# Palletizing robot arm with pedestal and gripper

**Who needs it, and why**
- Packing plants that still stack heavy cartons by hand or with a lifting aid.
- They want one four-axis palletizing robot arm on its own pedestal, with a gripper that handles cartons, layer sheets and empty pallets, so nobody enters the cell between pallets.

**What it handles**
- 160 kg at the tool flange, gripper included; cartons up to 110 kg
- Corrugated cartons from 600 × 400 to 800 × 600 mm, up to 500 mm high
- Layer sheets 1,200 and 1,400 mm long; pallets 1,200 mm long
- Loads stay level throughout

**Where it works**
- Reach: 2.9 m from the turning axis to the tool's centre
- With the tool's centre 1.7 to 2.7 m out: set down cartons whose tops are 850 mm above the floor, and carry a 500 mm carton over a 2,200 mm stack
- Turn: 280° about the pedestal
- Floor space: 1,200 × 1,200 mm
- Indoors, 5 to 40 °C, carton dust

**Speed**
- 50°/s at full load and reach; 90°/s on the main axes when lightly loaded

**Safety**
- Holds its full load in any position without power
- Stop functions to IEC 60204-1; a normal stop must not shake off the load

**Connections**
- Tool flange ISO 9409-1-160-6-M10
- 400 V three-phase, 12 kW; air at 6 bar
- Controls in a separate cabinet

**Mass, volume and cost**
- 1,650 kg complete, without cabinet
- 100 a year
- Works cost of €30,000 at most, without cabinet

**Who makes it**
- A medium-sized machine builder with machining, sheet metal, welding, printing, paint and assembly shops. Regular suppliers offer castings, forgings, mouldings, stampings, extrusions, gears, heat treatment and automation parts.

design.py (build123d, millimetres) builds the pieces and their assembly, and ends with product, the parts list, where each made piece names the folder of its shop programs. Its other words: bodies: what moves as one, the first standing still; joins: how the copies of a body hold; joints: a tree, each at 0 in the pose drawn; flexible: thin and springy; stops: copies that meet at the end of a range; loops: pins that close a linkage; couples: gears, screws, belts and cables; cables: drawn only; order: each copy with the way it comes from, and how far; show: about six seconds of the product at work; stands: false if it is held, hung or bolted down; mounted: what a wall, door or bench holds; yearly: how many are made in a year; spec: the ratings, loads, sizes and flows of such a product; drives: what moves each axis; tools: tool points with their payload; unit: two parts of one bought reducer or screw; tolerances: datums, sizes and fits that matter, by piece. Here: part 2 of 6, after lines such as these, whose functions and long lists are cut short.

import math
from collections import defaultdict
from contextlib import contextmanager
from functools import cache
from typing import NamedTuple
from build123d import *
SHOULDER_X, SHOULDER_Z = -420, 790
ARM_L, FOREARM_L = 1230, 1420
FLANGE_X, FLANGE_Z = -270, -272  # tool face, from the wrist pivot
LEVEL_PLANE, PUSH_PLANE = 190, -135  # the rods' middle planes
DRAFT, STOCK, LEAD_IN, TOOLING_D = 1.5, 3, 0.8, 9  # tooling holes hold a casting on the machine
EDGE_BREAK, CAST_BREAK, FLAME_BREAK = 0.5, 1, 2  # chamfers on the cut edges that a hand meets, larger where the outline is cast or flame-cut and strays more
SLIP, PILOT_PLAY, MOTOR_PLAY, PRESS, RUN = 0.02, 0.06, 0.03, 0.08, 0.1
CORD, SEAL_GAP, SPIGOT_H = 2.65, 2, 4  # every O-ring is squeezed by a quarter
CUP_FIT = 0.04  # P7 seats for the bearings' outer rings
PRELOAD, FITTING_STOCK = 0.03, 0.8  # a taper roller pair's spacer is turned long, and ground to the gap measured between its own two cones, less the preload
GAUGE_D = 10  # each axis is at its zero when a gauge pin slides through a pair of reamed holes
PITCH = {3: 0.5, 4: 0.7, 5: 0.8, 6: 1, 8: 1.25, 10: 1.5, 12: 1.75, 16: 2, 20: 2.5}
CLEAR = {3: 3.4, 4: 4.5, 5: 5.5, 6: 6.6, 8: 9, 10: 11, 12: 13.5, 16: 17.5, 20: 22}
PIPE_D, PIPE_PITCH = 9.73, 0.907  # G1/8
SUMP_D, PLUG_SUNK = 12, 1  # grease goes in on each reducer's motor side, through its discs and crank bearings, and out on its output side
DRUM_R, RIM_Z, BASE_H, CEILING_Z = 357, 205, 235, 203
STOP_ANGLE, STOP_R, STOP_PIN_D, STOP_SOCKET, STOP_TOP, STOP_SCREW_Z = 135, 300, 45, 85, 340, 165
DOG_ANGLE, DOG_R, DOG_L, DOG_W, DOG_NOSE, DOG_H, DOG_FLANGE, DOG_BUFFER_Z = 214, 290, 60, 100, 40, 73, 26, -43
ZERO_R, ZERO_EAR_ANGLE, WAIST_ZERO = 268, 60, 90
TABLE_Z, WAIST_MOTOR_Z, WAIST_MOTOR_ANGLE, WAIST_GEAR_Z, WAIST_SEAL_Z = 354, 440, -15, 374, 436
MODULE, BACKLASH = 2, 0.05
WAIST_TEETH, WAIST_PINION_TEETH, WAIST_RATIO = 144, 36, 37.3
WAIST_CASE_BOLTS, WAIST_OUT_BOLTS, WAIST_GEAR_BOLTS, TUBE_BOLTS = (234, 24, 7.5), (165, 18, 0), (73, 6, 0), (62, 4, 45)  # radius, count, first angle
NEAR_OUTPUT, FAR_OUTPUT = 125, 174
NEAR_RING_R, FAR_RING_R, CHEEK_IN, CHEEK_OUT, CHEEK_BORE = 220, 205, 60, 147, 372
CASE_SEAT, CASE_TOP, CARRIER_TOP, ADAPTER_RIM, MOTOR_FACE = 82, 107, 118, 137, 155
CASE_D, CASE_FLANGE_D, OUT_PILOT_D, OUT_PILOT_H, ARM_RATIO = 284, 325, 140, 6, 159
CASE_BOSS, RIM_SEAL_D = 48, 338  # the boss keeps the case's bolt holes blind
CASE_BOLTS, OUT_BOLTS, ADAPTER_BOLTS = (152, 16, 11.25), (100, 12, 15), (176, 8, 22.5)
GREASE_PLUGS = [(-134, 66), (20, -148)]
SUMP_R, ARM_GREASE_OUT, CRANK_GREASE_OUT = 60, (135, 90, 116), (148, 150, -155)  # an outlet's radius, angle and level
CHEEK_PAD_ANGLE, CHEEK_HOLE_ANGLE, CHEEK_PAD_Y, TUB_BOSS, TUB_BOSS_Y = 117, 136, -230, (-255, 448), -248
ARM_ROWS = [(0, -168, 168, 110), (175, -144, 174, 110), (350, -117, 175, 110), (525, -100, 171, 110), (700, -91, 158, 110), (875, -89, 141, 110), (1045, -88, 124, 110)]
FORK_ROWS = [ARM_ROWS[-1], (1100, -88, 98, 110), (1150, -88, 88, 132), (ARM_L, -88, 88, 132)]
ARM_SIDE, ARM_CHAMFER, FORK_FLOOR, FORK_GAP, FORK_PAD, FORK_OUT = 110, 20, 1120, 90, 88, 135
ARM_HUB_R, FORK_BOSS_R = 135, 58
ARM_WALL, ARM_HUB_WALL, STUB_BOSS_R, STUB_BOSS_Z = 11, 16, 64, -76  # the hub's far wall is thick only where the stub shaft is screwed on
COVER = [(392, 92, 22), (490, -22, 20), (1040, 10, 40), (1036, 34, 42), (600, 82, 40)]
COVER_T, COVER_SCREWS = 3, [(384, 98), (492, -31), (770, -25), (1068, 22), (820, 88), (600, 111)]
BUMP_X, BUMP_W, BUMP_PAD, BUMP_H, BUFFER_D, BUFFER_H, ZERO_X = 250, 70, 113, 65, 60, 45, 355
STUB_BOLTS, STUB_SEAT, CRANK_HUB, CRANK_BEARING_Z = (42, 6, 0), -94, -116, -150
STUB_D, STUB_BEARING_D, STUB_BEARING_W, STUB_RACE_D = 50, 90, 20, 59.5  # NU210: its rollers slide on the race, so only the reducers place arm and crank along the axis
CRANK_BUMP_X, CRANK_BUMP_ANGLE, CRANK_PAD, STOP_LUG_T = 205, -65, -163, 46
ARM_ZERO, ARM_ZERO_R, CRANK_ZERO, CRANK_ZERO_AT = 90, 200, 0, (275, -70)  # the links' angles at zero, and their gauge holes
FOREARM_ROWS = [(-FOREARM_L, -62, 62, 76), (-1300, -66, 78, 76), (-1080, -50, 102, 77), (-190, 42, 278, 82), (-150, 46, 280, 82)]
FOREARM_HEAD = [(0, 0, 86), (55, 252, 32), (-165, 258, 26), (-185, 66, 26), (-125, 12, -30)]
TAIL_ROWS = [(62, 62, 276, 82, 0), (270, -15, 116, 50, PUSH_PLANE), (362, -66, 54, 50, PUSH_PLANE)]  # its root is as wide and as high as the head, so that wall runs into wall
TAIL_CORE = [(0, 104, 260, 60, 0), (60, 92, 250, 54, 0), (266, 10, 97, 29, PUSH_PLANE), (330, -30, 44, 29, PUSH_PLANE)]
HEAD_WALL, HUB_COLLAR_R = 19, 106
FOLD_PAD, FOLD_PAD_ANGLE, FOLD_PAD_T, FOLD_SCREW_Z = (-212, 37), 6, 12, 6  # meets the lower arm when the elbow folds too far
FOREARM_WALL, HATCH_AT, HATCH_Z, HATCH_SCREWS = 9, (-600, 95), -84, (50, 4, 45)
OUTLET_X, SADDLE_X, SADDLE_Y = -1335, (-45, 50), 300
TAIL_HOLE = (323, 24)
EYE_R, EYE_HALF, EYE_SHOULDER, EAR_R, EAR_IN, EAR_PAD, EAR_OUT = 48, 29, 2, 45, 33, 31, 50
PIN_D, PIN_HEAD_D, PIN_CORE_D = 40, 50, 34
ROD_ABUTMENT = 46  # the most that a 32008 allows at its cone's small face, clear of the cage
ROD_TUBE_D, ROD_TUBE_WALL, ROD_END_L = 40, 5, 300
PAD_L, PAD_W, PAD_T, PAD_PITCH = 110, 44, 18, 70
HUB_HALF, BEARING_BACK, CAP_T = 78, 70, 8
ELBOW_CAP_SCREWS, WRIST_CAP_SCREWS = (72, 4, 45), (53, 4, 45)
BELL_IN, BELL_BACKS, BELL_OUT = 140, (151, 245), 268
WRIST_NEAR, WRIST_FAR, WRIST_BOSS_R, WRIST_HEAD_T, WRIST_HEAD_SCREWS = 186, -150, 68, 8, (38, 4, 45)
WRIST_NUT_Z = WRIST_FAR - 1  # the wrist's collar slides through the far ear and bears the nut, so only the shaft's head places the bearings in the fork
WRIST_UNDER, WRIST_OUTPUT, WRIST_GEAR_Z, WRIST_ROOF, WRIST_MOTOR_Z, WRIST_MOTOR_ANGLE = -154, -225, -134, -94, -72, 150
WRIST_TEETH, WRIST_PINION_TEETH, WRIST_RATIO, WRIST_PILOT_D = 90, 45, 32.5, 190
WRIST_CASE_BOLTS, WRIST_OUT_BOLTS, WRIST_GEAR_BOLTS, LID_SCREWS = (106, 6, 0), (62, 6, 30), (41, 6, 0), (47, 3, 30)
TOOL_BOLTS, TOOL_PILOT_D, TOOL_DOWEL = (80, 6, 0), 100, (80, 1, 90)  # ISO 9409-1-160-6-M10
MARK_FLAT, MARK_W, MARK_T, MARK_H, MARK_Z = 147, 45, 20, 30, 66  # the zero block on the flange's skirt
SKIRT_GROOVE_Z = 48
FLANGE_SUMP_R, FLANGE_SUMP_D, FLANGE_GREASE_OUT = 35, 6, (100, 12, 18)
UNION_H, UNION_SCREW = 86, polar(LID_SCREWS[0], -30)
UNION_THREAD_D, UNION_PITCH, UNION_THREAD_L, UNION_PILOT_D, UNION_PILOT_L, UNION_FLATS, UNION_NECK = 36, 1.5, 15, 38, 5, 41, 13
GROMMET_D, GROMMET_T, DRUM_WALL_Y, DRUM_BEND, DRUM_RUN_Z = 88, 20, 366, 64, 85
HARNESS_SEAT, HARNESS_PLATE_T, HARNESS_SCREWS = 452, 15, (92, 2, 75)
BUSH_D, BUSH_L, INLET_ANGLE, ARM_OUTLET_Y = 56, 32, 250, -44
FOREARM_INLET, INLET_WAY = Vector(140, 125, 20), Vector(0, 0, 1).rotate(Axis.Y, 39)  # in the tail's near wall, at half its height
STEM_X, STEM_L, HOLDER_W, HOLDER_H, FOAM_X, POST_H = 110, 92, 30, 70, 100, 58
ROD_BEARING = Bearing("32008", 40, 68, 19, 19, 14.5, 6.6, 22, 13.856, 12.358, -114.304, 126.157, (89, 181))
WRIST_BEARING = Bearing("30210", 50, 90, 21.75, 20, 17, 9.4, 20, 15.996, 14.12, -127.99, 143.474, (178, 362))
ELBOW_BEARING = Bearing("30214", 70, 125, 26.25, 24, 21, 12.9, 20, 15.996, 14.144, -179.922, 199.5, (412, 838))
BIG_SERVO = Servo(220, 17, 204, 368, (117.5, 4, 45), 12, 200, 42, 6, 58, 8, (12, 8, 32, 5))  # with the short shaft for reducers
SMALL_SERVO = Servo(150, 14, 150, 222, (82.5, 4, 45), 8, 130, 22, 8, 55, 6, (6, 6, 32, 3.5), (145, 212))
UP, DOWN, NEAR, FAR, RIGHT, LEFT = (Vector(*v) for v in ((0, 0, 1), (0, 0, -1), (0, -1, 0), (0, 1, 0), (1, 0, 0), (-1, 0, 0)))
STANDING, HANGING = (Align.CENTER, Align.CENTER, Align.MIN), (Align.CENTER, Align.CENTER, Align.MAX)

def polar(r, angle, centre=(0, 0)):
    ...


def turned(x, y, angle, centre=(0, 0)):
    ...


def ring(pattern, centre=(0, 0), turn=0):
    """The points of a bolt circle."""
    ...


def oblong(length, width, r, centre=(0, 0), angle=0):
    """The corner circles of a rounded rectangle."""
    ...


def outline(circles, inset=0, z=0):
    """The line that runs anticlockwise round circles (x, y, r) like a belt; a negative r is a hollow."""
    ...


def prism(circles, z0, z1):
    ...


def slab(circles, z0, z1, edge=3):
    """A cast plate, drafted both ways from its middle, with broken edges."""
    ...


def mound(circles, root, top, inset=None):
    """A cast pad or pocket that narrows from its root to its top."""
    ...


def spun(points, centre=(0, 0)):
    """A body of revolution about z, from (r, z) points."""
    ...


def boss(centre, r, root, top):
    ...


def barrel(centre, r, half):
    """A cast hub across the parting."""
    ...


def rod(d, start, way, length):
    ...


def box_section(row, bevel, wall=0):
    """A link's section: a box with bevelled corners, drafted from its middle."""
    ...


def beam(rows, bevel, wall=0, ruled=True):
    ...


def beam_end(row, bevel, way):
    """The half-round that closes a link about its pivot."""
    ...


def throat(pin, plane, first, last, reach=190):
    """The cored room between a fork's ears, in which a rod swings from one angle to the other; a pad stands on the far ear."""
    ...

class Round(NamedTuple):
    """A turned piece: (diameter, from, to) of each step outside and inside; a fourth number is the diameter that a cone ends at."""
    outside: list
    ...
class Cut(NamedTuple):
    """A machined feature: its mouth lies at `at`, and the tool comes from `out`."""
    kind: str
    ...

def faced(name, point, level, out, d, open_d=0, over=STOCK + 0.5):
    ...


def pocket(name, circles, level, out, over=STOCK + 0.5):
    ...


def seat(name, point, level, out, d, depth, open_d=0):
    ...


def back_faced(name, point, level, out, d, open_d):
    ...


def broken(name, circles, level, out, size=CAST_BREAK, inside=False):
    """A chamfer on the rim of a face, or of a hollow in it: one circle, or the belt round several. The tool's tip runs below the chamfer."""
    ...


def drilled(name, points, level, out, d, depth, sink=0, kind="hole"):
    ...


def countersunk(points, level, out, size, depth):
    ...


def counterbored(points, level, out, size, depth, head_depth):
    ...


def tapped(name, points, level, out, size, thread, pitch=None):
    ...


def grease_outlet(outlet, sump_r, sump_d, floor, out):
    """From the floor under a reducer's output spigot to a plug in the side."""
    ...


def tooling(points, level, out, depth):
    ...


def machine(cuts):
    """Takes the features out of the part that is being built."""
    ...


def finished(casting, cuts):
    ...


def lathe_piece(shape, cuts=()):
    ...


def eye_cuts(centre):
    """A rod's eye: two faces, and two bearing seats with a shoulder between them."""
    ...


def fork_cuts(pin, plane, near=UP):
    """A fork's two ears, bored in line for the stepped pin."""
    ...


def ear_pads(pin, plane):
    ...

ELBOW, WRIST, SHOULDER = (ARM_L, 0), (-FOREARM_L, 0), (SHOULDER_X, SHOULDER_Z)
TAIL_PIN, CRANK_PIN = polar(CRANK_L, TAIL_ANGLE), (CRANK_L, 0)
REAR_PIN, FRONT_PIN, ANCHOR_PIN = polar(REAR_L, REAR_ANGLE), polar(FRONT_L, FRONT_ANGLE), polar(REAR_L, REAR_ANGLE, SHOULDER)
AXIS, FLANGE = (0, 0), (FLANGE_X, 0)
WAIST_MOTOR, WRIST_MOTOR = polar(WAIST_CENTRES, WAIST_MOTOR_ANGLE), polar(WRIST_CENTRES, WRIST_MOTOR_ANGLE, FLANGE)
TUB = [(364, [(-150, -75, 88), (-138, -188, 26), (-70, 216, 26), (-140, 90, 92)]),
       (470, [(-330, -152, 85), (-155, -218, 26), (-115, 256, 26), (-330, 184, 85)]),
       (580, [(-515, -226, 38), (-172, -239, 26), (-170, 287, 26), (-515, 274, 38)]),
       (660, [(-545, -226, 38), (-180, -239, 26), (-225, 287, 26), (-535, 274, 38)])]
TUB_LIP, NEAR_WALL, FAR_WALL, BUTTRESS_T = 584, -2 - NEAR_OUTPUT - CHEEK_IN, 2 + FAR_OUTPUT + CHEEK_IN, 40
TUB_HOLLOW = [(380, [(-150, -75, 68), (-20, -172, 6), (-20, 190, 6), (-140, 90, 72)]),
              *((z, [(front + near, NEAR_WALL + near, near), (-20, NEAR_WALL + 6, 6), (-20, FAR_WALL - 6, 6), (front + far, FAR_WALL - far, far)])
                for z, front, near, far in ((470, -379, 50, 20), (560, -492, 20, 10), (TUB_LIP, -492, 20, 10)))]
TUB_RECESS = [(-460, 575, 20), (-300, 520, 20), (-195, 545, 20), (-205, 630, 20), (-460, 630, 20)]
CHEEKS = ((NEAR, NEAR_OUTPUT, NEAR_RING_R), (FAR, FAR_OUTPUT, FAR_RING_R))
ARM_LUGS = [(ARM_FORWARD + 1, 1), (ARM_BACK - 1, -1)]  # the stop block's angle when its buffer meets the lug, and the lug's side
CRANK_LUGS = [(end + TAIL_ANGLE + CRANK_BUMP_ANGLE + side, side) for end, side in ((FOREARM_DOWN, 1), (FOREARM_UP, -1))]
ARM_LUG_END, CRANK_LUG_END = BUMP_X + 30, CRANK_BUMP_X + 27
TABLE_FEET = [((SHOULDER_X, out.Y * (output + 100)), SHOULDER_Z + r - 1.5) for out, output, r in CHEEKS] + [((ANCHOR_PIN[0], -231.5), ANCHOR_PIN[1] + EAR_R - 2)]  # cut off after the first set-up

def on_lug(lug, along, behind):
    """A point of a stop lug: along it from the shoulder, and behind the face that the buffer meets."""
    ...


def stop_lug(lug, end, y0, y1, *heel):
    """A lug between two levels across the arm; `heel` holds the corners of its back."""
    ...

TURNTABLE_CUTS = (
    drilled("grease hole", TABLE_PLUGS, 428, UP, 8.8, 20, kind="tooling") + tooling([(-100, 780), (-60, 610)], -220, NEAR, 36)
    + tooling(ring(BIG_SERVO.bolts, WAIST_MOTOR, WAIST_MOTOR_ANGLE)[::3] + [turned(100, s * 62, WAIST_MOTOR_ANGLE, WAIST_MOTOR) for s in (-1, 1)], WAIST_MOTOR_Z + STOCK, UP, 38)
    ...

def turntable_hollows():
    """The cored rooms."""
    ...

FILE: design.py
@cache
def turntable_casting():
    under = TABLE_Z - STOCK
    with BuildPart() as table:
        add(Solid.make_loft([outline(circles, 0, z) for z, circles in TUB], ruled=True))
        add(Solid.make_loft([outline(circles, 0, z) for z, circles in TUB_HOLLOW], ruled=True), mode=Mode.SUBTRACT)
        add(prism(oblong(1400, FAR_WALL - NEAR_WALL + 2, 12, (0, (NEAR_WALL + FAR_WALL) / 2)), TUB_LIP - 1, 700), mode=Mode.SUBTRACT)
        # a beam along the lip and a rib across the tub tie the two sides together, and a buttress backs the far cheek
        add(Plane.XZ * prism([(-540, 582, 6), (-500, 582, 6), (-500, 598, 6), (-540, 598, 6)], -FAR_WALL - 10, 10 - NEAR_WALL))
        add(Solid.make_loft([outline(oblong(t, width, 6, (-222, 22)), 0, z) for t, width, z in ((26, 230, 390), (22, 420, 440), (18, 450, 484))], ruled=True))
        add(Solid.make_loft([outline(oblong(length, BUTTRESS_T + 1, 10, (x, y + BUTTRESS_T / 2 - 0.5)), 0, z)
                             for length, x, y, z in ((190, -45, 172, 384), (170, -160, FAR_WALL, 560), (130, -170, FAR_WALL, 760), (60, -272, FAR_WALL, 975))], ruled=True))
        # floor with the gear chamber's dome, and the waist motor's pad
        add(spun([(0, under), (255, under), (255, 386), (246, 394), (224, 400), (175, 428), (80, 428), (74, WAIST_SEAL_Z + STOCK), (0, WAIST_SEAL_Z + STOCK)]))
        add(spun([(0, 362), (84, 362), (94, 372), (94, 388), (109, 409), (0, 409)], WAIST_MOTOR))
        add(prism(oblong(224, 224, 24, WAIST_MOTOR, WAIST_MOTOR_ANGLE), 407, WAIST_MOTOR_Z + STOCK))
        add(mound(oblong(104, DOG_W + 52, 14, polar(DOG_R - 17, DOG_ANGLE), DOG_ANGLE), under, 420, 6))
        add(mound(oblong(DOG_L + 30, DOG_W - 2 * STOCK, 11, polar(DOG_R + 8, DOG_ANGLE), DOG_ANGLE), under - 1, TABLE_Z + DOG_FLANGE - STOCK), mode=Mode.SUBTRACT)
        add(mound(oblong(30, 38, 12, polar(DOG_R + 5, DOG_ANGLE), DOG_ANGLE), TABLE_Z, TABLE_Z + DOG_FLANGE + 2), mode=Mode.SUBTRACT)  # a relief between the dog's screws
        add(prism([(*polar(ZERO_R, ZERO_EAR_ANGLE), 15), (*polar(232, ZERO_EAR_ANGLE), 22)], under, 386))
        add([boss(p, 14, 420, HARNESS_SEAT + STOCK) for p in ring(HARNESS_SCREWS)])
        add([prism(oblong(22, 14, 6, p), z - 8, SHOULDER_Z + NEAR_RING_R + STOCK) for p, z in TABLE_FEET])
        # horn with the rear rod's fork, and its ribs
        add(Plane.XZ * prism([(-122, 395, 15), (78, 395, 15), (255, 720, -305), (-25, 925, 30), (-190, 1065, -150), (-280, 790, 110), (-215, 620, -45)], 186, 220))
        add(Plane.XZ * Solid.make_loft([outline([(*ANCHOR_PIN, EAR_R), (-88 - k, 925 - k, 14), (-48 - k, 868 - k, 14)], 0, z)
                                        for k, z in ((0, LEVEL_PLANE - EAR_OUT), (34, 180), (34, 222), (0, LEVEL_PLANE + EAR_OUT))], ruled=True))
        add([Plane.XZ * pad for pad in ear_pads(ANCHOR_PIN, LEVEL_PLANE)])
        for x, width, foot in ((-92, 22, 238), (-12, 56, 248)):
            with BuildSketch(Plane.YZ.offset(x)):
                Polygon((-210, 384), (-210, 590), (-224, 590), (-foot, 480), (-foot, 384), align=None)
            extrude(amount=width)
        add(prism(oblong(190, 40, 12, (-25, -222)), 440, 462))
        # recesses keep the sides within the thickness that casts sound; the far one runs out through the buttress's foot
        add([Plane.XZ * mound(TUB_RECESS, -y, -y - deep, inset) for y, deep, inset in ((NEAR_WALL + 3, -18, 14), (FAR_WALL - 3, 14, 14), (FAR_WALL - 3, -18, -1))], mode=Mode.SUBTRACT)
        # cheeks
        for out, output, r in CHEEKS:
            inner, outer = output + CHEEK_IN, output + CHEEK_OUT + STOCK
            add(Plane((SHOULDER_X, 0, SHOULDER_Z), z_dir=out) * spun([(0, output + CASE_BOSS), (164, output + CASE_BOSS), (168, inner), (r - 4, inner), (r, inner + 4), (r - 1, outer - 8), (r - 7, outer), (0, outer)]))
        # a pad on the near cheek's ring, and a boss on the tub's side
        add(Plane.XZ * mound(oblong(16, 56, 4, polar(NEAR_RING_R - 3, CHEEK_PAD_ANGLE, SHOULDER), CHEEK_PAD_ANGLE), -CHEEK_PAD_Y - 38, -CHEEK_PAD_Y, 1))
        add(Plane.XZ * mound(oblong(44, 52, 12, TUB_BOSS), -NEAR_WALL + 4, -TUB_BOSS_Y))
        # lugs that the buffers of lower arm and crank meet; the arm's stand on the near cheek, the crank's on the far side
        add(stop_lug(ARM_LUGS[0], ARM_LUG_END, -230, -128, (ARM_LUG_END - 8, STOP_LUG_T - 8), (140, STOP_LUG_T - 8)))
        add(Plane.XZ * prism([(*on_lug(ARM_LUGS[0], *p), 8) for p in ((150, 30), (ARM_LUG_END - 12, STOP_LUG_T - 10), (92, 135), (76, 120))], 136, 190))
        add(stop_lug(ARM_LUGS[1], ARM_LUG_END, -216, -128, (ARM_LUG_END - 8, STOP_LUG_T - 8), (158, STOP_LUG_T - 8)))
        add(stop_lug(CRANK_LUGS[0], CRANK_LUG_END, FAR_OUTPUT + STOCK, FAR_WALL + BUTTRESS_T + 6, (CRANK_LUG_END - 22, STOP_LUG_T - 8), (135, STOP_LUG_T - 8)))
        add(stop_lug(CRANK_LUGS[1], CRANK_LUG_END + 16, FAR_OUTPUT + STOCK, FAR_WALL + 20, (206, STOP_LUG_T - 8), (158, STOP_LUG_T - 8)))
        for hollow in turntable_hollows():
            add(hollow, mode=Mode.SUBTRACT)
    return table.part


def make_turntable():
    return finished(turntable_casting(), TURNTABLE_CUTS)


ADAPTER_SEAL_Z = MOTOR_FACE - 5
ADAPTER_CUTS = (
    drilled("grease hole", GREASE_PLUGS, 150, UP, 8.8, 28, kind="tooling")
    + faced("rim sole", AXIS, CASE_SEAT, DOWN, CHEEK_BORE + 12, 312) + seat("O-ring seat", AXIS, CASE_SEAT, DOWN, RIM_SEAL_D, SEAL_GAP, 316)
    + seat("pilot bore", AXIS, CASE_SEAT + SEAL_GAP, DOWN, CASE_FLANGE_D, 24, 316)  # the adapter centres on the reducer itself, and is free in the cheek
    + [Cut("rim", "outside", Vector(0, 0, ADAPTER_RIM + STOCK), UP, CHEEK_BORE + 4 * STOCK, ADAPTER_RIM + STOCK - CASE_SEAT + 0.5, CHEEK_BORE - 1)]
    + [Cut("rim", "screw face", Vector(0, 0, 151), UP, CHEEK_BORE + 4, 151 - ADAPTER_RIM, 334)]
    + pocket("motor face", oblong(236, 236, 14), MOTOR_FACE, UP) + seat("pilot bore", AXIS, MOTOR_FACE, UP, BIG_SERVO.spigot, 5, 68) + seat("seal bore", AXIS, ADAPTER_SEAL_Z, UP, 80, 12, 68)
    + drilled("M8 clearance", ring(ADAPTER_BOLTS), ADAPTER_RIM, UP, CLEAR[8], ADAPTER_RIM - CASE_SEAT + 1)
    + tapped("motor screw", ring(BIG_SERVO.bolts), MOTOR_FACE, UP, 12, 21) + tapped("grease plug", GREASE_PLUGS, 150, UP, PIPE_D, 10, PIPE_PITCH))


@cache
def adapter_casting():
    r = CHEEK_BORE / 2 + STOCK
    with BuildPart() as adapter:
        add(spun([(159.6, CASE_SEAT - STOCK), (r + 0.6, CASE_SEAT - STOCK), (r - 0.8, ADAPTER_RIM + STOCK), (166, ADAPTER_RIM + STOCK), (162, 150), (0, 150), (0, 123), (161, 123), (163.6, 120), (163.6, 108), (159, 103)]))
        add(mound(oblong(226, 226, 22), 148, MOTOR_FACE + STOCK))
        add(boss(AXIS, 35, 120, 160), mode=Mode.SUBTRACT)
    return adapter.part


def make_motor_adapter():
    return finished(adapter_casting(), ADAPTER_CUTS)


# ---------------------------------------------------------------- lower arm and crank

BUMP_SCREWS, BUMP_DOWELS, ZERO_SCREWS = (17, 2, 0), (20, 2, 90), [(ZERO_X, -32), (ZERO_X, 32)]
ARM_BUMP, CRANK_BUMP = (BUMP_X, 0), polar(CRANK_BUMP_X, CRANK_BUMP_ANGLE)
ARM_PADS = {"stop pad": oblong(72, 78, 8, ARM_BUMP), "zero pad": oblong(44, 104, 8, (ZERO_X, 0))}
COVER_LEDGE = [(x, y, r + 0.5) for x, y, r in COVER]
ARM_TOOLING = [(215, 115), (215, -85), (1000, -52), (960, 96)]
ARM_CUTS = (
    tooling(ARM_TOOLING, ARM_SIDE, UP, 14) + tooling(ARM_TOOLING, -ARM_SIDE, DOWN, 14)
    + faced("reducer face", AXIS, NEAR_OUTPUT, UP, 276) + seat("reducer pilot", AXIS, NEAR_OUTPUT, UP, OUT_PILOT_D, OUT_PILOT_H)
    + pocket("stop pad", oblong(84, 90, 12, (BUMP_X, 0)), BUMP_PAD, UP) + pocket("zero pad", oblong(56, 116, 12, (ZERO_X, 0)), BUMP_PAD, UP)
    + seat("stub seat", AXIS, -ARM_SIDE, DOWN, 110, ARM_SIDE + STUB_SEAT, 56)
    + [c for out, d in ((UP, 80), (DOWN, 70)) for c in
       faced("ear face", ELBOW, out.Z * FORK_OUT, out, 124, 60) + seat("elbow bore", ELBOW, out.Z * FORK_OUT, out, d, FORK_OUT - FORK_PAD + STOCK + 1, 64)
       + pocket("cover ledge", COVER_LEDGE, out.Z * (ARM_SIDE - COVER_T), out)
       + broken("cover ledge", COVER_LEDGE, out.Z * ARM_SIDE, out, inside=True) + broken("ear face", [(*ELBOW, FORK_BOSS_R)], out.Z * FORK_OUT, out)
       + tapped("cover screw", COVER_SCREWS, out.Z * (ARM_SIDE - COVER_T), out, 4, 10)]
    + back_faced("collar pad", ELBOW, -FORK_PAD, DOWN, 90, 70)
    + broken("reducer face", [(*AXIS, ARM_HUB_R)], NEAR_OUTPUT, UP) + [c for name, pad in ARM_PADS.items() for c in broken(name, pad, BUMP_PAD, UP)]
    + tapped("reducer bolt", ring(OUT_BOLTS), NEAR_OUTPUT, UP, 16, 27) + tapped("stub screw", ring(STUB_BOLTS), STUB_SEAT, DOWN, 8, 21)
    + tapped("stop screw", ring(BUMP_SCREWS, ARM_BUMP), BUMP_PAD, UP, 12, 28) + drilled("dowel hole", ring(BUMP_DOWELS, ARM_BUMP), BUMP_PAD, UP, 16, 18, kind="ream")
    + tapped("zero screw", ZERO_SCREWS, BUMP_PAD, UP, 6, 17) + drilled("gauge hole", [(ARM_ZERO_R, 0)], ARM_SIDE, UP, GAUGE_D, 16, kind="ream")
    + grease_outlet(ARM_GREASE_OUT, SUMP_R, SUMP_D, NEAR_OUTPUT - OUT_PILOT_H, UP))


@cache
def arm_skin():
    with BuildPart() as arm:
        add(beam(ARM_ROWS, ARM_CHAMFER, ruled=False))
        add(beam(FORK_ROWS, ARM_CHAMFER))
        add(beam_end(ARM_ROWS[0], ARM_CHAMFER, -1))
        add(beam_end(FORK_ROWS[-1], ARM_CHAMFER, 1))
        add(boss(AXIS, ARM_HUB_R, 105, NEAR_OUTPUT + STOCK))
        add([boss(ELBOW, FORK_BOSS_R, s * 125, s * (FORK_OUT + STOCK)) for s in (1, -1)])
        add([mound(pad, 105, BUMP_PAD + STOCK) for pad in ARM_PADS.values()])
    return arm.part


@cache
def arm_core():
    """The hollow of the lower arm with its windows, cable ways and fork."""
    with BuildPart() as core:
        add(beam(ARM_ROWS[1:], ARM_CHAMFER, ARM_WALL, ruled=False))
        add(beam([ARM_ROWS[-1], (FORK_FLOOR - 14, -88, 94, ARM_SIDE)], ARM_CHAMFER, ARM_WALL))
        add(mound(oblong(86, 96, 20, ARM_BUMP), 102, 89, 10), mode=Mode.SUBTRACT)
        far_wall = ARM_HUB_WALL - ARM_SIDE
        stub_boss = spun([(0, far_wall - 1), (STUB_BOSS_R + 18, far_wall - 1), (STUB_BOSS_R, STUB_BOSS_Z), (0, STUB_BOSS_Z)])
        add(slab([(0, 0, 154), (190, -105, 20), (190, 138, 20)], far_wall, 86, 14) - stub_boss)
        add(prism([(x, y, r - 19) for x, y, r in COVER], -ARM_SIDE - 1, ARM_SIDE + 1))
        add(rod(56, (0, 0, 0), DOWN, ARM_SIDE + 1))
        add(rod(BUSH_D, (0, 0, 0), polar(1, INLET_ANGLE), 200))
        add(rod(BUSH_D, (1080, ARM_OUTLET_Y, 0), RIGHT, 60))
        add(slab(oblong(240, 290, 14, (FORK_FLOOR + 120, 10)), -FORK_GAP, FORK_GAP, 6) - boss(ELBOW, 43, -FORK_GAP - 1, STOCK - FORK_PAD))
        add(rod(64, (*ELBOW, -FORK_OUT - 4), UP, 2 * FORK_OUT + 8))
    return core.part


def make_lower_arm():
    with BuildPart() as arm:
        add(arm_skin())
        add(arm_core(), mode=Mode.SUBTRACT)
        machine(ARM_CUTS)
    return arm.part


CRANK_CUTS = (
    tooling([(165, 15), (215, -45), (150, -110)], -130, UP, 38)
    + faced("reducer face", AXIS, -FAR_OUTPUT, DOWN, 276, 76) + seat("reducer pilot", AXIS, -FAR_OUTPUT, DOWN, OUT_PILOT_D, OUT_PILOT_H, 80)
    + faced("hub face", AXIS, CRANK_HUB, UP, 124, 76) + seat("bearing seat", AXIS, CRANK_HUB, UP, STUB_BEARING_D - CUP_FIT, CRANK_HUB - CRANK_BEARING_Z, 80)
    + pocket("stop pad", oblong(110, 170, 12, polar(CRANK_BUMP_X + 15, CRANK_BUMP_ANGLE), CRANK_BUMP_ANGLE), CRANK_PAD, DOWN, 4.5)
    + tapped("stop screw", ring(BUMP_SCREWS, CRANK_BUMP, CRANK_BUMP_ANGLE), CRANK_PAD, DOWN, 12, 22) + drilled("dowel hole", ring(BUMP_DOWELS, CRANK_BUMP, CRANK_BUMP_ANGLE), CRANK_PAD, DOWN, 16, 18, kind="ream")
    + drilled("gauge hole", [CRANK_ZERO_AT], PUSH_PLANE - EAR_OUT, DOWN, GAUGE_D, 14, kind="ream")
    + fork_cuts(CRANK_PIN, PUSH_PLANE) + tapped("reducer bolt", ring(OUT_BOLTS), -FAR_OUTPUT, DOWN, 16, 27)
    + grease_outlet(CRANK_GREASE_OUT, SUMP_R, SUMP_D, OUT_PILOT_H - FAR_OUTPUT, DOWN))


@cache
def crank_casting():
    with BuildPart() as crank:
        add(slab([(0, 0, 148), *((*turned(CRANK_BUMP_X + 24, y, CRANK_BUMP_ANGLE), 16) for y in (-28, 28)), (250, -250, -115), (290, -70, 36), (250, 130, -125)], -167, -130))
        add(boss(AXIS, 135, -160, -FAR_OUTPUT - STOCK))
        add(boss(AXIS, 60, -135, CRANK_HUB + STOCK))
        add(slab([(*CRANK_PIN, EYE_R), (292, -28, 36), (296, -66, 42)], PUSH_PLANE - EAR_OUT, PUSH_PLANE + EAR_OUT))
        add(ear_pads(CRANK_PIN, PUSH_PLANE))
        add(throat(CRANK_PIN, PUSH_PLANE, -21, 154, 130), mode=Mode.SUBTRACT)
        add(rod(80, (0, 0, -100), DOWN, 90), mode=Mode.SUBTRACT)
    return crank.part


def make_crank():
    return finished(crank_casting(), CRANK_CUTS)


# ---------------------------------------------------------------- rods and bell crank

PUSH_OUTLINE = [(0, 0, 46), (430, 60, 200), (700, 160, 298), (ARM_L, 0, 46), (900, 425, -400), (570, -30, 50), (470, 100, -100), (270, 150, -150)]
PUSH_BELLY = [(118, -52, 8), (410, -118, 14), (712, -124, 8), (505, -16, 12), (262, -14, 12)]
PUSH_PAD_AT = Pos(345, -4, 8) * Rot(-90, 0, 0)
REAR_OUTLINE = [(0, 0, 46), (250, 10, 228), (440, 120, 398), (ARM_L, 0, 46), (1030, 230, -250), (470, 240, -400), (250, 130, -225)]
REAR_POCKETS = [[(118, -112, 24), (286, -188, 32)], [(348, -176, 8), (372, -236, 8), (420, -186, 8)], [(520, -212, 30), (630, -186, 30)], [(722, -160, 29), (870, -116, 27)], [(952, -92, 26), (1070, -56, 23)]]
REAR_PAD_ANGLE, REAR_PAD = -12, (392, -146)
REAR_PAD_AT = Pos(*REAR_PAD) * Rot(0, 0, REAR_PAD_ANGLE) * Rot(-90, 0, 0)


def pad_screws(place):
    out = Plane(place).z_dir
    return [Cut("tap", "pad screw", (place * Pos(s * PAD_PITCH / 2, 0)).position, out, 6, 14, thread=12, pitch=PITCH[6]) for s in (-1, 1)]


PUSH_CUTS = (tooling([(90, 0), (800, -30), (1130, 0)], 13, UP, 27) + eye_cuts(AXIS) + eye_cuts(ELBOW)
             + pocket("pad seat", oblong(PAD_L + 30, 26, 11, (PUSH_PAD_AT.position.X, PUSH_PAD_AT.position.Y + 13)), -15, UP, over=48) + pad_screws(PUSH_PAD_AT))
REAR_CUTS = (tooling([(160, -131), (575, -199), (1040, -65)], 7, UP, 14) + eye_cuts(AXIS) + eye_cuts(ELBOW)
             + pocket("pad seat", oblong(PAD_L + 30, 26, 11, turned(0, 13, REAR_PAD_ANGLE, REAR_PAD), REAR_PAD_ANGLE), -27, UP, over=54) + pad_screws(REAR_PAD_AT))


def eye_cores(*centres):
    return [rod(60, (*centre, -EYE_HALF - STOCK - 1), UP, 2 * (EYE_HALF + STOCK + 1)) for centre in centres]


@cache
def push_rod_skin():
    with BuildPart() as link:
        add(slab(PUSH_OUTLINE, -13, 13, 2))
        add(mound(PUSH_BELLY, 10, 31, 6))
        add(mound(oblong(PAD_L + 14, 30, 6, (PUSH_PAD_AT.position.X, -16)), 8, 32))
        add([barrel(centre, EYE_R, EYE_HALF + STOCK) for centre in (AXIS, ELBOW)])
        add(mound([(225, -52, 10), (415, -90, 20), (620, -102, 10), (495, -52, 14)], -14, -1, 6), mode=Mode.SUBTRACT)
    return link.part


def make_push_rod():
    return finished(push_rod_skin() - eye_cores(AXIS, ELBOW), PUSH_CUTS)


@cache
def rear_rod_skin():
    with BuildPart() as link:
        add(slab(REAR_OUTLINE, -26, 26, 5))
        add(slab(oblong(PAD_L + 10, 20, 6, turned(0, STOCK - 10, REAR_PAD_ANGLE, REAR_PAD), REAR_PAD_ANGLE), -24, 24, 1))
        add([barrel(centre, EYE_R, EYE_HALF + STOCK) for centre in (AXIS, ELBOW)])
        add([mound(circles, s * 27, s * 6, 4) for circles in REAR_POCKETS for s in (1, -1)], mode=Mode.SUBTRACT)
    return link.part


def make_rear_rod():
    return finished(rear_rod_skin() - eye_cores(AXIS, ELBOW), REAR_CUTS)


ROD_END_CUTS = eye_cuts(AXIS)


@cache
def rod_end_skin():
    spigot = ROD_TUBE_D / 2 - ROD_TUBE_WALL - 0.7
    with BuildPart() as end:
        with BuildSketch(Plane.YZ.offset(15)):
            Ellipse(41, 24)
        with BuildSketch(Plane.YZ.offset(ROD_END_L)):
            Circle(ROD_TUBE_D / 2 + 2)
        loft()
        add(barrel(AXIS, EYE_R, EYE_HALF + STOCK))
        add(Plane.YZ.offset(ROD_END_L) * spun([(0, 0), (spigot, 0), (spigot, 30), (spigot - 4, 36), (0, 37)]))  # spigot in the tube
    return end.part


def make_rod_end():
    return finished(rod_end_skin() - eye_cores(AXIS), ROD_END_CUTS)


ROD_TUBE_L = FOREARM_L - 2 * ROD_END_L


def make_rod_tube():
    with BuildPart() as tube:
        Cylinder(ROD_TUBE_D / 2, ROD_TUBE_L, align=STANDING)
        Hole(ROD_TUBE_D / 2 - ROD_TUBE_WALL)
    return tube.part


BELL_OUTLINE = [(0, 0, 76), (*REAR_PIN, EAR_R - 2), (80, 810, -600), (*FRONT_PIN, EAR_R - 2)]
BELL_FACE = [(-20, 40, 84), (50, 40, 62), (268, 156, 22), (70, 800, -600), (-208, 226, 22)]
BELL_HOLLOW = [(0, 0, 62), (285, 142, 26), (70, 792, -600), (-170, 205, 26)]
BELL_CUTS = (
    tooling([(-130, 175), (200, 135)], 252, UP, 20)
    + faced("hub face", AXIS, BELL_OUT, UP, 138, 76) + seat("outer bearing seat", AXIS, BELL_OUT, UP, WRIST_BEARING.seat, BELL_OUT - BELL_BACKS[1] + WRIST_BEARING.width, 80)
    + faced("hub back", AXIS, BELL_IN, DOWN, 138, 76) + seat("inner bearing seat", AXIS, BELL_IN, DOWN, WRIST_BEARING.seat, BELL_BACKS[0] - BELL_IN + WRIST_BEARING.width, 80)
    + broken("hub face", [(*AXIS, 65.5)], BELL_OUT, UP) + broken("hub back", [(*AXIS, 64)], BELL_IN, DOWN)
    + fork_cuts(REAR_PIN, LEVEL_PLANE) + fork_cuts(FRONT_PIN, LEVEL_PLANE))


@cache
def bell_crank_casting():
    with BuildPart() as bell:
        add(slab(BELL_OUTLINE, 150, 234, 4))
        add(mound(BELL_FACE, 230, 252, 16))
        for circles in ([(*REAR_PIN, EAR_R), (325, 165, 20), (215, 62, 18)], [(*FRONT_PIN, EAR_R), (-168, 100, 16), (-232, 258, 20)]):
            add(slab(circles, LEVEL_PLANE - EAR_OUT, LEVEL_PLANE + EAR_OUT))
        add(mound(BELL_HOLLOW, 135, 222), mode=Mode.SUBTRACT)
        add(mound([(0, 60, 50), (215, 138, 22), (70, 780, -600), (-140, 182, 24)], 220, 238, 8), mode=Mode.SUBTRACT)
        add(spun([(0, BELL_IN - STOCK), (64, BELL_IN - STOCK), (66, 205), (88, 222), (88, 250), (82, 256), (68, 256), (65, BELL_OUT + STOCK), (0, BELL_OUT + STOCK)]))
        add(ear_pads(REAR_PIN, LEVEL_PLANE) + ear_pads(FRONT_PIN, LEVEL_PLANE))
        add([throat(REAR_PIN, LEVEL_PLANE, 240, 400), throat(FRONT_PIN, LEVEL_PLANE, 120, 277)], mode=Mode.SUBTRACT)
        add(rod(80, (0, 0, 130), UP, 150), mode=Mode.SUBTRACT)
    return bell.part


def make_bell_crank():
    return finished(bell_crank_casting(), BELL_CUTS)


# ---------------------------------------------------------------- forearm and wrist


def hub_cuts(centre, bearing, cap_d, screws):
    cuts = []
    for out in (UP, DOWN):
        level = out.Z * HUB_HALF
        cuts += (faced("cap face", centre, level, out, cap_d, bearing.od - 14, over=10)
                 + seat("bearing seat", centre, level, out, bearing.seat, HUB_HALF - BEARING_BACK + bearing.width, bearing.od - 10) + tapped("cap screw", ring(screws, centre), level, out, 6, 14))
    return cuts


FOLD_PAD_AT = Pos(*FOLD_PAD) * Rot(0, 0, FOLD_PAD_ANGLE) * Rot(90, 0, 0) * Rot(0, 0, 90)
FOREARM_TOOLING = [(-1200, -10), (-100, 190), (20, 200)]
FOREARM_CUTS = (
    tooling(FOREARM_TOOLING, 88, UP, 34) + tooling(FOREARM_TOOLING, -88, DOWN, 34)
    + hub_cuts(AXIS, ELBOW_BEARING, 176, ELBOW_CAP_SCREWS) + hub_cuts(WRIST, WRIST_BEARING, 138, WRIST_CAP_SCREWS)
    + fork_cuts(TAIL_PIN, PUSH_PLANE) + faced("hatch face", HATCH_AT, HATCH_Z, DOWN, 126, 76) + tapped("hatch screw", ring(HATCH_SCREWS, HATCH_AT), HATCH_Z, DOWN, 4, 15)
    + tapped("equipment thread", [(x, s * 98) for x in SADDLE_X for s in (-1, 1)], SADDLE_Y, FAR, 10, 28) + pad_screws(FOLD_PAD_AT)
    + tapped("tail thread", [TAIL_HOLE], PUSH_PLANE + EAR_OUT, UP, 6, 9))


@cache
def forearm_skin():
    with BuildPart() as arm:
        add(beam(FOREARM_ROWS, 18))
        add(slab(FOREARM_HEAD, -87, 87, 16))
        add([barrel(AXIS, 87, HUB_HALF + STOCK), barrel(WRIST, 67, HUB_HALF + STOCK)])
        add(beam(TAIL_ROWS, 10))
        add(slab([(*TAIL_PIN, 54), (320, 10, 40)], PUSH_PLANE - EAR_OUT + 1, PUSH_PLANE + EAR_OUT - 1, 6))
        add(ear_pads(TAIL_PIN, PUSH_PLANE))
        add([Plane.XZ * prism([(x, -98, 22), (x, 98, 22)], -SADDLE_Y, 24 - SADDLE_Y) for x in SADDLE_X])  # saddles for the user's equipment
        add(slab(oblong(190, 14, 4, (-1185, 87), 6), -52, 52, 2))  # label pad
        add(slab(oblong(PAD_W + 8, 14, 4, turned(0, 7, FOLD_PAD_ANGLE, FOLD_PAD), FOLD_PAD_ANGLE), -PAD_L / 2 - 2, PAD_L / 2 + 2, 1))
        add([mound([(-1060, 67, 9), (-820, 80, 5)], s * 74, s * 83, 3) for s in (1, -1)])  # side ribs
        add(boss(HATCH_AT, 60, -75, HATCH_Z - STOCK))
    return arm.part

@cache
def forearm_core():
    """The hollow of the forearm with its cable ways, hatch and fork."""
    with BuildPart() as core:
        add(Solid.make_loft([*(box_section(row, 18, FOREARM_WALL) for row in ((-1362, -64, 70, 76), *FOREARM_ROWS[1:3], (-400, 20, 236, 81))),
                             *(box_section(row, 26, HEAD_WALL) for row in ((-190, 40, 282, 87), (-30, 40, 283, 87))), *(box_section(row, 16) for row in TAIL_CORE[:2]), *(box_section(row, 10) for row in TAIL_CORE[2:])], ruled=True))
        add(spun([(0, -90), (HUB_COLLAR_R, -90), (HUB_COLLAR_R, -70), (80, -40), (80, 40), (HUB_COLLAR_R, 70), (HUB_COLLAR_R, 90), (0, 90)]), mode=Mode.SUBTRACT)
        add(throat(TAIL_PIN, PUSH_PLANE, 205, 375, 110))
        add(rod(BUSH_D, (OUTLET_X, 20, 0), FAR, 90))
        add(rod(BUSH_D, FOREARM_INLET + INLET_WAY * 8, -INLET_WAY, 45))
        add(rod(80, (*HATCH_AT, 0), DOWN, STOCK + 1 - HATCH_Z))
    return core.part


def forearm_bore_cores():
    return [rod(bearing.od - 10, (*centre, -88), UP, 176) for centre, bearing in ((AXIS, ELBOW_BEARING), (WRIST, WRIST_BEARING))]


def make_forearm():
    with BuildPart() as arm:
        add(forearm_skin())
        add(forearm_core(), mode=Mode.SUBTRACT)
        add(forearm_bore_cores(), mode=Mode.SUBTRACT)
        machine(FOREARM_CUTS)
    return arm.part


WRIST_WALL = [(-228, -128, 8), (-200, -126, 8), (-12, -28, 30), (-20, 134, -100), (*FRONT_PIN, EAR_R), (-345, 110, -98)]
WRIST_WALL_SECTION = [(-240, 92), (-240, 124), (-116, 175), (13, 175), (62, 240), (180, 240), (180, 140), (62, 140), (13, 145), (-116, 145)]
FOOTING = 14.7  # stock on the far boss, level with the motor pad: the casting stands on both
WRIST_PLUGS = [(polar(76, 50, FLANGE), -97, UP), (polar(36, WRIST_MOTOR_ANGLE, WRIST_MOTOR), WRIST_UNDER, DOWN)]  # to fill, and to drain the pinion's pocket
WRIST_MOTOR_PAD = oblong(152, 152, 18, WRIST_MOTOR, WRIST_MOTOR_ANGLE)
MARK_HOLE = (0, -MARK_FLAT - MARK_T / 2)
WRIST_CUTS = (
    tooling([(-128, y) for y in (-75, -25, 25, 75)], -84, UP, 30) + tooling([(-190, 20), (-130, 35)], -176, NEAR, 34)
    + faced("reducer face", FLANGE, WRIST_UNDER, DOWN, 276, 180) + faced("pinion case sole", WRIST_MOTOR, WRIST_UNDER, DOWN, 130)
    + seat("reducer pilot", FLANGE, WRIST_UNDER, DOWN, WRIST_PILOT_D, 48, WRIST_PILOT_D - 2 * STOCK)
    + pocket("motor face", oblong(164, 164, 12, WRIST_MOTOR, WRIST_MOTOR_ANGLE), WRIST_MOTOR_Z, UP) + seat("motor spigot", WRIST_MOTOR, WRIST_MOTOR_Z, UP, SMALL_SERVO.spigot, SPIGOT_H + SEAL_GAP, 102)
    + faced("lid face", FLANGE, WRIST_ROOF, UP, 115, 70) + seat("lid bore", FLANGE, WRIST_ROOF, UP, 80, 13, 74)
    + faced("near boss", AXIS, -WRIST_NEAR, NEAR, 142, 50) + seat("shaft head", AXIS, -WRIST_NEAR, NEAR, 94, WRIST_HEAD_T, 54)
    + seat("shaft bore", AXIS, WRIST_HEAD_T - WRIST_NEAR, NEAR, 60, WRIST_NEAR - WRIST_HEAD_T - FORK_GAP + 1, 54)
    + faced("far boss", AXIS, -WRIST_FAR, FAR, 130, 50, over=FOOTING + 0.5) + seat("shaft bore", AXIS, -WRIST_FAR, FAR, 60, 1 - WRIST_FAR - FORK_GAP, 54)
    + broken("motor face", WRIST_MOTOR_PAD, WRIST_MOTOR_Z, UP) + broken("near boss", [(*AXIS, WRIST_BOSS_R - 1)], -WRIST_NEAR, NEAR) + broken("far boss", [(*AXIS, 61)], -WRIST_FAR, FAR)
    + fork_cuts(FRONT_PIN, LEVEL_PLANE, NEAR) + drilled("gauge hole", [(FLANGE_X, MARK_HOLE[1])], -130, UP, GAUGE_D, 21, kind="ream")
    + tapped("reducer screw", ring(WRIST_CASE_BOLTS, FLANGE), WRIST_UNDER, DOWN, 10, 23) + tapped("motor screw", ring(SMALL_SERVO.bolts, WRIST_MOTOR, WRIST_MOTOR_ANGLE), WRIST_MOTOR_Z, UP, 8, 18)
    + tapped("lid screw", ring(LID_SCREWS, FLANGE), WRIST_ROOF, UP, 4, 7.2) + tapped("shaft screw", ring(WRIST_HEAD_SCREWS), WRIST_HEAD_T - WRIST_NEAR, NEAR, 6, 14)
    + [c for plug in WRIST_PLUGS for c in tapped("grease plug", [plug[0]], *plug[1:], PIPE_D, 13, PIPE_PITCH)])


def wrist_chamber():
    """The cored room of the gears."""
    r = WRIST_PILOT_D / 2 - STOCK
    return spun([(0, -210), (r, -210), (r, -106), (37, -106), (37, -80), (0, -80)], FLANGE) + rod(102, (*WRIST_MOTOR, -143), UP, 100)


@cache
def wrist_casting():
    under = WRIST_UNDER - STOCK
    with BuildPart() as wrist:
        # the near wall steps outward to the levelling rod's fork
        with BuildSketch(Plane((0, 0, 0), x_dir=Vector(*polar(1, 65)).rotate(Axis.X, 90), z_dir=Vector(*polar(1, -25)).rotate(Axis.X, 90))):
            Polygon(*WRIST_WALL_SECTION[::-1], align=None)
        extrude(amount=500, both=True)
        add(Plane.XZ * prism(WRIST_WALL, 80, 250), mode=Mode.INTERSECT)
        split(bisect_by=Plane.XY.offset(FRONT_PIN[1] + EAR_R - 5), keep=Keep.BOTTOM)
        add([Plane.XZ * pad for pad in ear_pads(FRONT_PIN, LEVEL_PLANE)])
        add(Plane.XZ * throat(FRONT_PIN, LEVEL_PLANE, -22, 152, 260), mode=Mode.SUBTRACT)
        add(rod(64, (-305, EAR_IN - LEVEL_PLANE, 198), NEAR, 2 * EAR_IN), mode=Mode.SUBTRACT)
        add(Plane.XZ * prism([(-228, -128, 8), (-200, -126, 8), (-5, -2, 56), (-236, -66, 10)], -126, -102))
        add(Plane.XZ * prism([(-160, -104, 7), (-112, -90, 7)], -110, 150))
        add(Plane.XZ * spun([(0, FORK_GAP), (52, FORK_GAP), (54, 140), (WRIST_BOSS_R, 160), (WRIST_BOSS_R - 1, WRIST_NEAR + STOCK), (0, WRIST_NEAR + STOCK)]))
        add(Plane.XZ * spun([(0, -FORK_GAP), (60, -FORK_GAP), (62, -120), (60, WRIST_FAR - FOOTING), (0, WRIST_FAR - FOOTING)]))
        # gear case and motor pad
        add(prism(oblong(84, 244, 20, (-196, 0)), -124, -108))
        add(spun([(0, under), (135 - STOCK - CAST_BREAK, under), (135, WRIST_UNDER + CAST_BREAK), (135, -130), (130, -126), (124, -112), (104, -97), (58, -97), (56, WRIST_ROOF + STOCK), (0, WRIST_ROOF + STOCK)], FLANGE))
        add(spun([(0, under), (56, under), (62, -146), (74, -98), (0, -98)], WRIST_MOTOR))
        add(prism(WRIST_MOTOR_PAD, -100, WRIST_MOTOR_Z + STOCK))
        add(prism(oblong(36, 50, 6, (FLANGE_X, MARK_HOLE[1] + 12)), -150, -130))  # zero lug
        with BuildSketch(Plane.YZ.offset(FLANGE_X)):  # its rib
            Polygon((-146, -131), (-112, -131), (-112, -105), (-120, -105), align=None)
        extrude(amount=14, both=True)
        add(wrist_chamber(), mode=Mode.SUBTRACT)
        add(rod(54, (0, -200, 0), FAR, 400), mode=Mode.SUBTRACT)
    return wrist.part


def make_wrist_housing():
    return finished(wrist_casting(), WRIST_CUTS)


# ---------------------------------------------------------------- shafts, pins, collars and caps

PIVOT_BACK = EYE_SHOULDER + ROD_BEARING.width
ROD_PIN = Round([(25, 1 - EAR_OUT, 8 - EAR_OUT, PIN_D - SLIP), (PIN_D - SLIP, 8 - EAR_OUT, PIVOT_BACK), (PIN_HEAD_D - SLIP, PIVOT_BACK, EAR_OUT + 2)], edge=1)  # its taper picks up the spacer, which may lie 7 off the axis
ROD_PIN_CUTS = tapped("end screw", [AXIS], 1 - EAR_OUT, DOWN, 10, 21)
ROD_SPACER = Round([(ROD_ABUTMENT, 0, 2 * EYE_SHOULDER - PRELOAD)], [(PIN_D + 0.2, 0, 2 * EYE_SHOULDER - PRELOAD)], 0.3)
ROD_COLLAR = Round([(PIN_HEAD_D, 0, EAR_PAD - PIVOT_BACK)], [(PIN_D, 0, EAR_PAD - PIVOT_BACK)])
WASHER_T = 8
END_WASHER = Round([(58, 0, WASHER_T)], [(CLEAR[10], 0, WASHER_T)])
STUB_END, STUB_SHOULDER = CRANK_BEARING_Z + 1, CRANK_BEARING_Z + STUB_BEARING_W
STUB_SHAFT = Round([(STUB_D + SLIP, STUB_END, STUB_SHOULDER), (58, STUB_SHOULDER, STUB_SHOULDER + 3), (58, STUB_SHOULDER + 3, STUB_SHOULDER + 5, 60), (60, STUB_SHOULDER + 5, -ARM_SIDE), (110 - PILOT_PLAY, -ARM_SIDE, STUB_SEAT)])
STUB_CUTS = tapped("end screw", [AXIS], STUB_END, DOWN, 10, 21) + counterbored(ring(STUB_BOLTS), -ARM_SIDE, DOWN, 8, 17, 8.5)
ELBOW_THREAD, WRIST_THREAD = (65, 2, -FORK_OUT - 15, 3 - FORK_OUT), (45, 1.5, WRIST_FAR - 13, WRIST_FAR + 3)  # for lock nuts KM13 and KM9: d, pitch, from, to
ELBOW_SHAFT = Round([(65, *ELBOW_THREAD[2:]), (62, ELBOW_THREAD[3], 8 - FORK_OUT), (ELBOW_BEARING.bore - SLIP, 8 - FORK_OUT, BEARING_BACK), (80 - SLIP, BEARING_BACK, FORK_OUT + 2),
                     (60, FORK_OUT + 2, BELL_BACKS[0]), (WRIST_BEARING.bore - SLIP, BELL_BACKS[0], BELL_BACKS[1] - 1)], edge=1)
ELBOW_SHAFT_CUTS = tapped("end screw", [AXIS], BELL_BACKS[1] - 1, UP, 10, 21)
WRIST_SHAFT = Round([(45, *WRIST_THREAD[2:]), (42.6, WRIST_THREAD[3], WRIST_FAR + 8), (WRIST_BEARING.bore - SLIP, WRIST_FAR + 8, BEARING_BACK),
                     (60 - SLIP, BEARING_BACK, WRIST_NEAR - WRIST_HEAD_T), (93, WRIST_NEAR - WRIST_HEAD_T, WRIST_NEAR)], edge=1)
WRIST_SHAFT_CUTS = countersunk(ring(WRIST_HEAD_SCREWS), WRIST_NEAR, UP, 6, WRIST_HEAD_T + 1)


def o_ring_groove(pilot, z):
    return [Cut("rim", "O-ring groove", Vector(0, 0, z + 1.8), UP, pilot + 2, 3.6, pilot - 2 * SEAL_GAP)]


def sleeve(bearing, gap):
    """The spacer between two cones. Its land lies in the hub's cored bore, so that the shaft finds its mouth."""
    length, d = gap - PRELOAD, bearing.bore + 12
    return Round([(d, 0, gap / 2 - 12), (bearing.od - 14, gap / 2 - 12, gap / 2 + 12), (d, gap / 2 + 12, length)], [(bearing.bore + 0.2, 0, length)], 1.5)


def collar(bearing, length, play=0):
    return Round([(bearing.bore + 10 - play, 0, length)], [(bearing.bore, 0, length)])


def seal_cap(bearing, od, seal_w):
    return Round([(bearing.seat - PILOT_PLAY, -6, 0), (od, 0, CAP_T)], [(bearing.bore + 18, -6, CAP_T - seal_w - 0.5), (bearing.bore + 30, CAP_T - seal_w - 0.5, CAP_T)])


ELBOW_SLEEVE, WRIST_SLEEVE = (sleeve(b, 2 * (BEARING_BACK - b.cone)) for b in (ELBOW_BEARING, WRIST_BEARING))
BELL_SLEEVE = sleeve(WRIST_BEARING, BELL_BACKS[1] - BELL_BACKS[0] - 2 * WRIST_BEARING.cone)
ELBOW_COLLAR, WRIST_COLLAR = collar(ELBOW_BEARING, FORK_PAD - BEARING_BACK), collar(WRIST_BEARING, -WRIST_NUT_Z - BEARING_BACK, SLIP)
ELBOW_CAP, WRIST_CAP = seal_cap(ELBOW_BEARING, 164, 10), seal_cap(WRIST_BEARING, 126, 8)
ELBOW_CAP_CUTS, WRIST_CAP_CUTS = (countersunk(ring(p), CAP_T, UP, 6, CAP_T + 1) for p in (ELBOW_CAP_SCREWS, WRIST_CAP_SCREWS))
HUB_CAP = Round([(WRIST_BEARING.seat + PRESS, -4.5, 0), (98, 0, 4)], edge=0.8)
WAIST_TUBE_Z, TUBE_GROOVE, LID_GROOVE = BASE_H - 8, 8, -5.4
WAIST_TUBE = Round([(138, -8, 0), (100, 0, WAIST_SEAL_Z + 6 - WAIST_TUBE_Z)], [(GROMMET_D, -8, WAIST_SEAL_Z + 6 - WAIST_TUBE_Z)], 1.5)
WAIST_TUBE_CUTS = drilled("M6 clearance", ring(TUBE_BOLTS), -8, DOWN, CLEAR[6], 9) + o_ring_groove(100, TUBE_GROOVE)
WRIST_TUBE_Z = WRIST_OUTPUT - 28
WRIST_TUBE_L = WRIST_ROOF + 16 - WRIST_TUBE_Z
UNION_THREAD_Z = WRIST_TUBE_L - UNION_PILOT_L
UNION_BORE_Z = UNION_THREAD_Z - UNION_THREAD_L - 9
WRIST_TUBE = Round([(50 + PRESS, 0, 24), (50 + PRESS, 24, 27, 50), (50, 27, WRIST_TUBE_L)],
                   [(32, 0, UNION_BORE_Z - 3), (32, UNION_BORE_Z - 3, UNION_BORE_Z, UNION_THREAD_D - UNION_PITCH), (UNION_THREAD_D - UNION_PITCH, UNION_BORE_Z, UNION_THREAD_Z), (UNION_PILOT_D, UNION_THREAD_Z, WRIST_TUBE_L)], 1)
WRIST_TUBE_CUTS = tapped("union thread", [AXIS], UNION_THREAD_Z, UP, UNION_THREAD_D, UNION_THREAD_L + 3, UNION_PITCH)
WRIST_LID = Round([(80 - PILOT_PLAY, -10, 0), (110, 0, 10)], [(56, -10, 1.5), (72, 1.5, 10)], 1)
WRIST_LID_CUTS = countersunk(ring(LID_SCREWS), 10, UP, 4, 11) + tapped("torque arm screw", [UNION_SCREW], 10, UP, 4, 12) + o_ring_groove(80, LID_GROOVE)
FLANGE_SEAT = WRIST_OUTPUT - FLANGE_Z
TOOL_FLANGE = Round([(200, 0, 28), (298, 28, 84), (298, 84, 114, 276)],
                    [(TOOL_PILOT_D, 0, 8), (42, 8, WRIST_TUBE_Z - FLANGE_Z), (50, WRIST_TUBE_Z - FLANGE_Z, FLANGE_SEAT - SPIGOT_H - SEAL_GAP), (90, FLANGE_SEAT - SPIGOT_H - SEAL_GAP, FLANGE_SEAT), (262, FLANGE_SEAT, 114)], 1)
TOOL_FLANGE_CUTS = (counterbored(ring(WRIST_OUT_BOLTS), 0, DOWN, 12, FLANGE_SEAT + 1, 15) + tapped("tool screw", ring(TOOL_BOLTS), 0, DOWN, 10, 23)
                    + drilled("dowel hole", ring(TOOL_DOWEL), 0, DOWN, 10, 12, kind="ream") + pocket("zero block flat", oblong(80, 24, 11, (0, -MARK_FLAT - 12)), 91, DOWN, 64))
MARK_SCREWS = [(-14, MARK_Z), (14, MARK_Z)]
SKIRT_CUTS = tapped("zero block screw", MARK_SCREWS, -MARK_FLAT, NEAR, 6, 20) + grease_outlet(FLANGE_GREASE_OUT, FLANGE_SUMP_R, FLANGE_SUMP_D, FLANGE_SEAT - SPIGOT_H - SEAL_GAP, UP)
SKIRT_GROOVE = [Cut("rim", "skirt groove", Vector(0, 0, SKIRT_GROOVE_Z), UP, 300, 4, 295)]
STOP_PIN = Round([(STOP_PIN_D - RUN, 0, STOP_TOP - RIM_Z + STOP_SOCKET)], edge=1.5)
CENTRING_RING = Round([(TOOL_PILOT_D - PILOT_PLAY, 0, 14.8)], [(84, 0, 14.8)])
FOAM_POST = Round([(24, 0, POST_H)], [(CLEAR[8], 0, POST_H)])


def make_rod_pin():
    return lathe_piece(ROD_PIN, ROD_PIN_CUTS)


def make_rod_spacer():
    return lathe_piece(ROD_SPACER)


def make_rod_collar():
    return lathe_piece(ROD_COLLAR)


def make_end_washer():
    return lathe_piece(END_WASHER)


def make_stub_shaft():
    return lathe_piece(STUB_SHAFT, STUB_CUTS)


def make_elbow_shaft():
    return lathe_piece(ELBOW_SHAFT, ELBOW_SHAFT_CUTS)


def make_wrist_shaft():
    return lathe_piece(WRIST_SHAFT, WRIST_SHAFT_CUTS)


def make_elbow_sleeve():
    return lathe_piece(ELBOW_SLEEVE)


def make_wrist_sleeve():
    return lathe_piece(WRIST_SLEEVE)


def make_bell_crank_sleeve():
    return lathe_piece(BELL_SLEEVE)


def make_elbow_collar():
    return lathe_piece(ELBOW_COLLAR)


def make_wrist_collar():
    return lathe_piece(WRIST_COLLAR)


def make_elbow_seal_cap():
    return lathe_piece(ELBOW_CAP, ELBOW_CAP_CUTS)


def make_wrist_seal_cap():
    return lathe_piece(WRIST_CAP, WRIST_CAP_CUTS)


def make_hub_cap():
    return lathe_piece(HUB_CAP)


def make_waist_cable_tube():
    return lathe_piece(WAIST_TUBE, WAIST_TUBE_CUTS)


def make_wrist_cable_tube():
    return lathe_piece(WRIST_TUBE, WRIST_TUBE_CUTS)


def make_wrist_lid():
    return lathe_piece(WRIST_LID, WRIST_LID_CUTS)


def make_tool_flange():
    return lathe_piece(TOOL_FLANGE, SKIRT_GROOVE + TOOL_FLANGE_CUTS + SKIRT_CUTS)


def make_waist_stop():
    return lathe_piece(STOP_PIN)


def make_centring_ring():
    return lathe_piece(CENTRING_RING)


def make_foam_pad_post():
    return lathe_piece(FOAM_POST)


# ---------------------------------------------------------------- gears
# The teeth run at 11 and 15 m/s. Each hollow reducer is ordered with its centre gear and pinion, case-hardened and then ground on the flanks to ISO 1328 grade 6.


def tip_d(teeth):
    return MODULE * (teeth + 2)


def pinion_blank(servo, teeth, width, hub):
    """A pinion's blank, placed as on its motor; the washer lies in its counterbore."""
    floor = -servo.tip - 2
    return Round([(tip_d(teeth), floor - 7, floor - 7 + width), (hub, floor - 7 + width, -servo.shoulder)], [(servo.shaft + 11, floor - 7, floor), (servo.shaft, floor, -servo.shoulder)])


def pinion_washer(servo):
    return Round([(servo.shaft + 10, 0, 5)], [(CLEAR[servo.end_screw], 0, 5)])


WAIST_GEAR_W, WRIST_GEAR_W = 24, 18
WAIST_GEAR = Round([(tip_d(WAIST_TEETH), 0, WAIST_GEAR_W)], [(120, 0, WAIST_GEAR_W)])
WRIST_GEAR = Round([(tip_d(WRIST_TEETH), 0, WRIST_GEAR_W)], [(64, 0, WRIST_GEAR_W)])
WAIST_GEAR_CUTS = drilled("M8 clearance", ring(WAIST_GEAR_BOLTS), WAIST_GEAR_W, UP, CLEAR[8], WAIST_GEAR_W + 1)
WRIST_GEAR_CUTS = drilled("M6 clearance", ring(WRIST_GEAR_BOLTS), WRIST_GEAR_W, UP, CLEAR[6], WRIST_GEAR_W + 1)
WAIST_PINION, WRIST_PINION = pinion_blank(BIG_SERVO, WAIST_PINION_TEETH, 26, 62), pinion_blank(SMALL_SERVO, WRIST_PINION_TEETH, 22, 40)
WAIST_PINION_WASHER, WRIST_PINION_WASHER = pinion_washer(BIG_SERVO), pinion_washer(SMALL_SERVO)
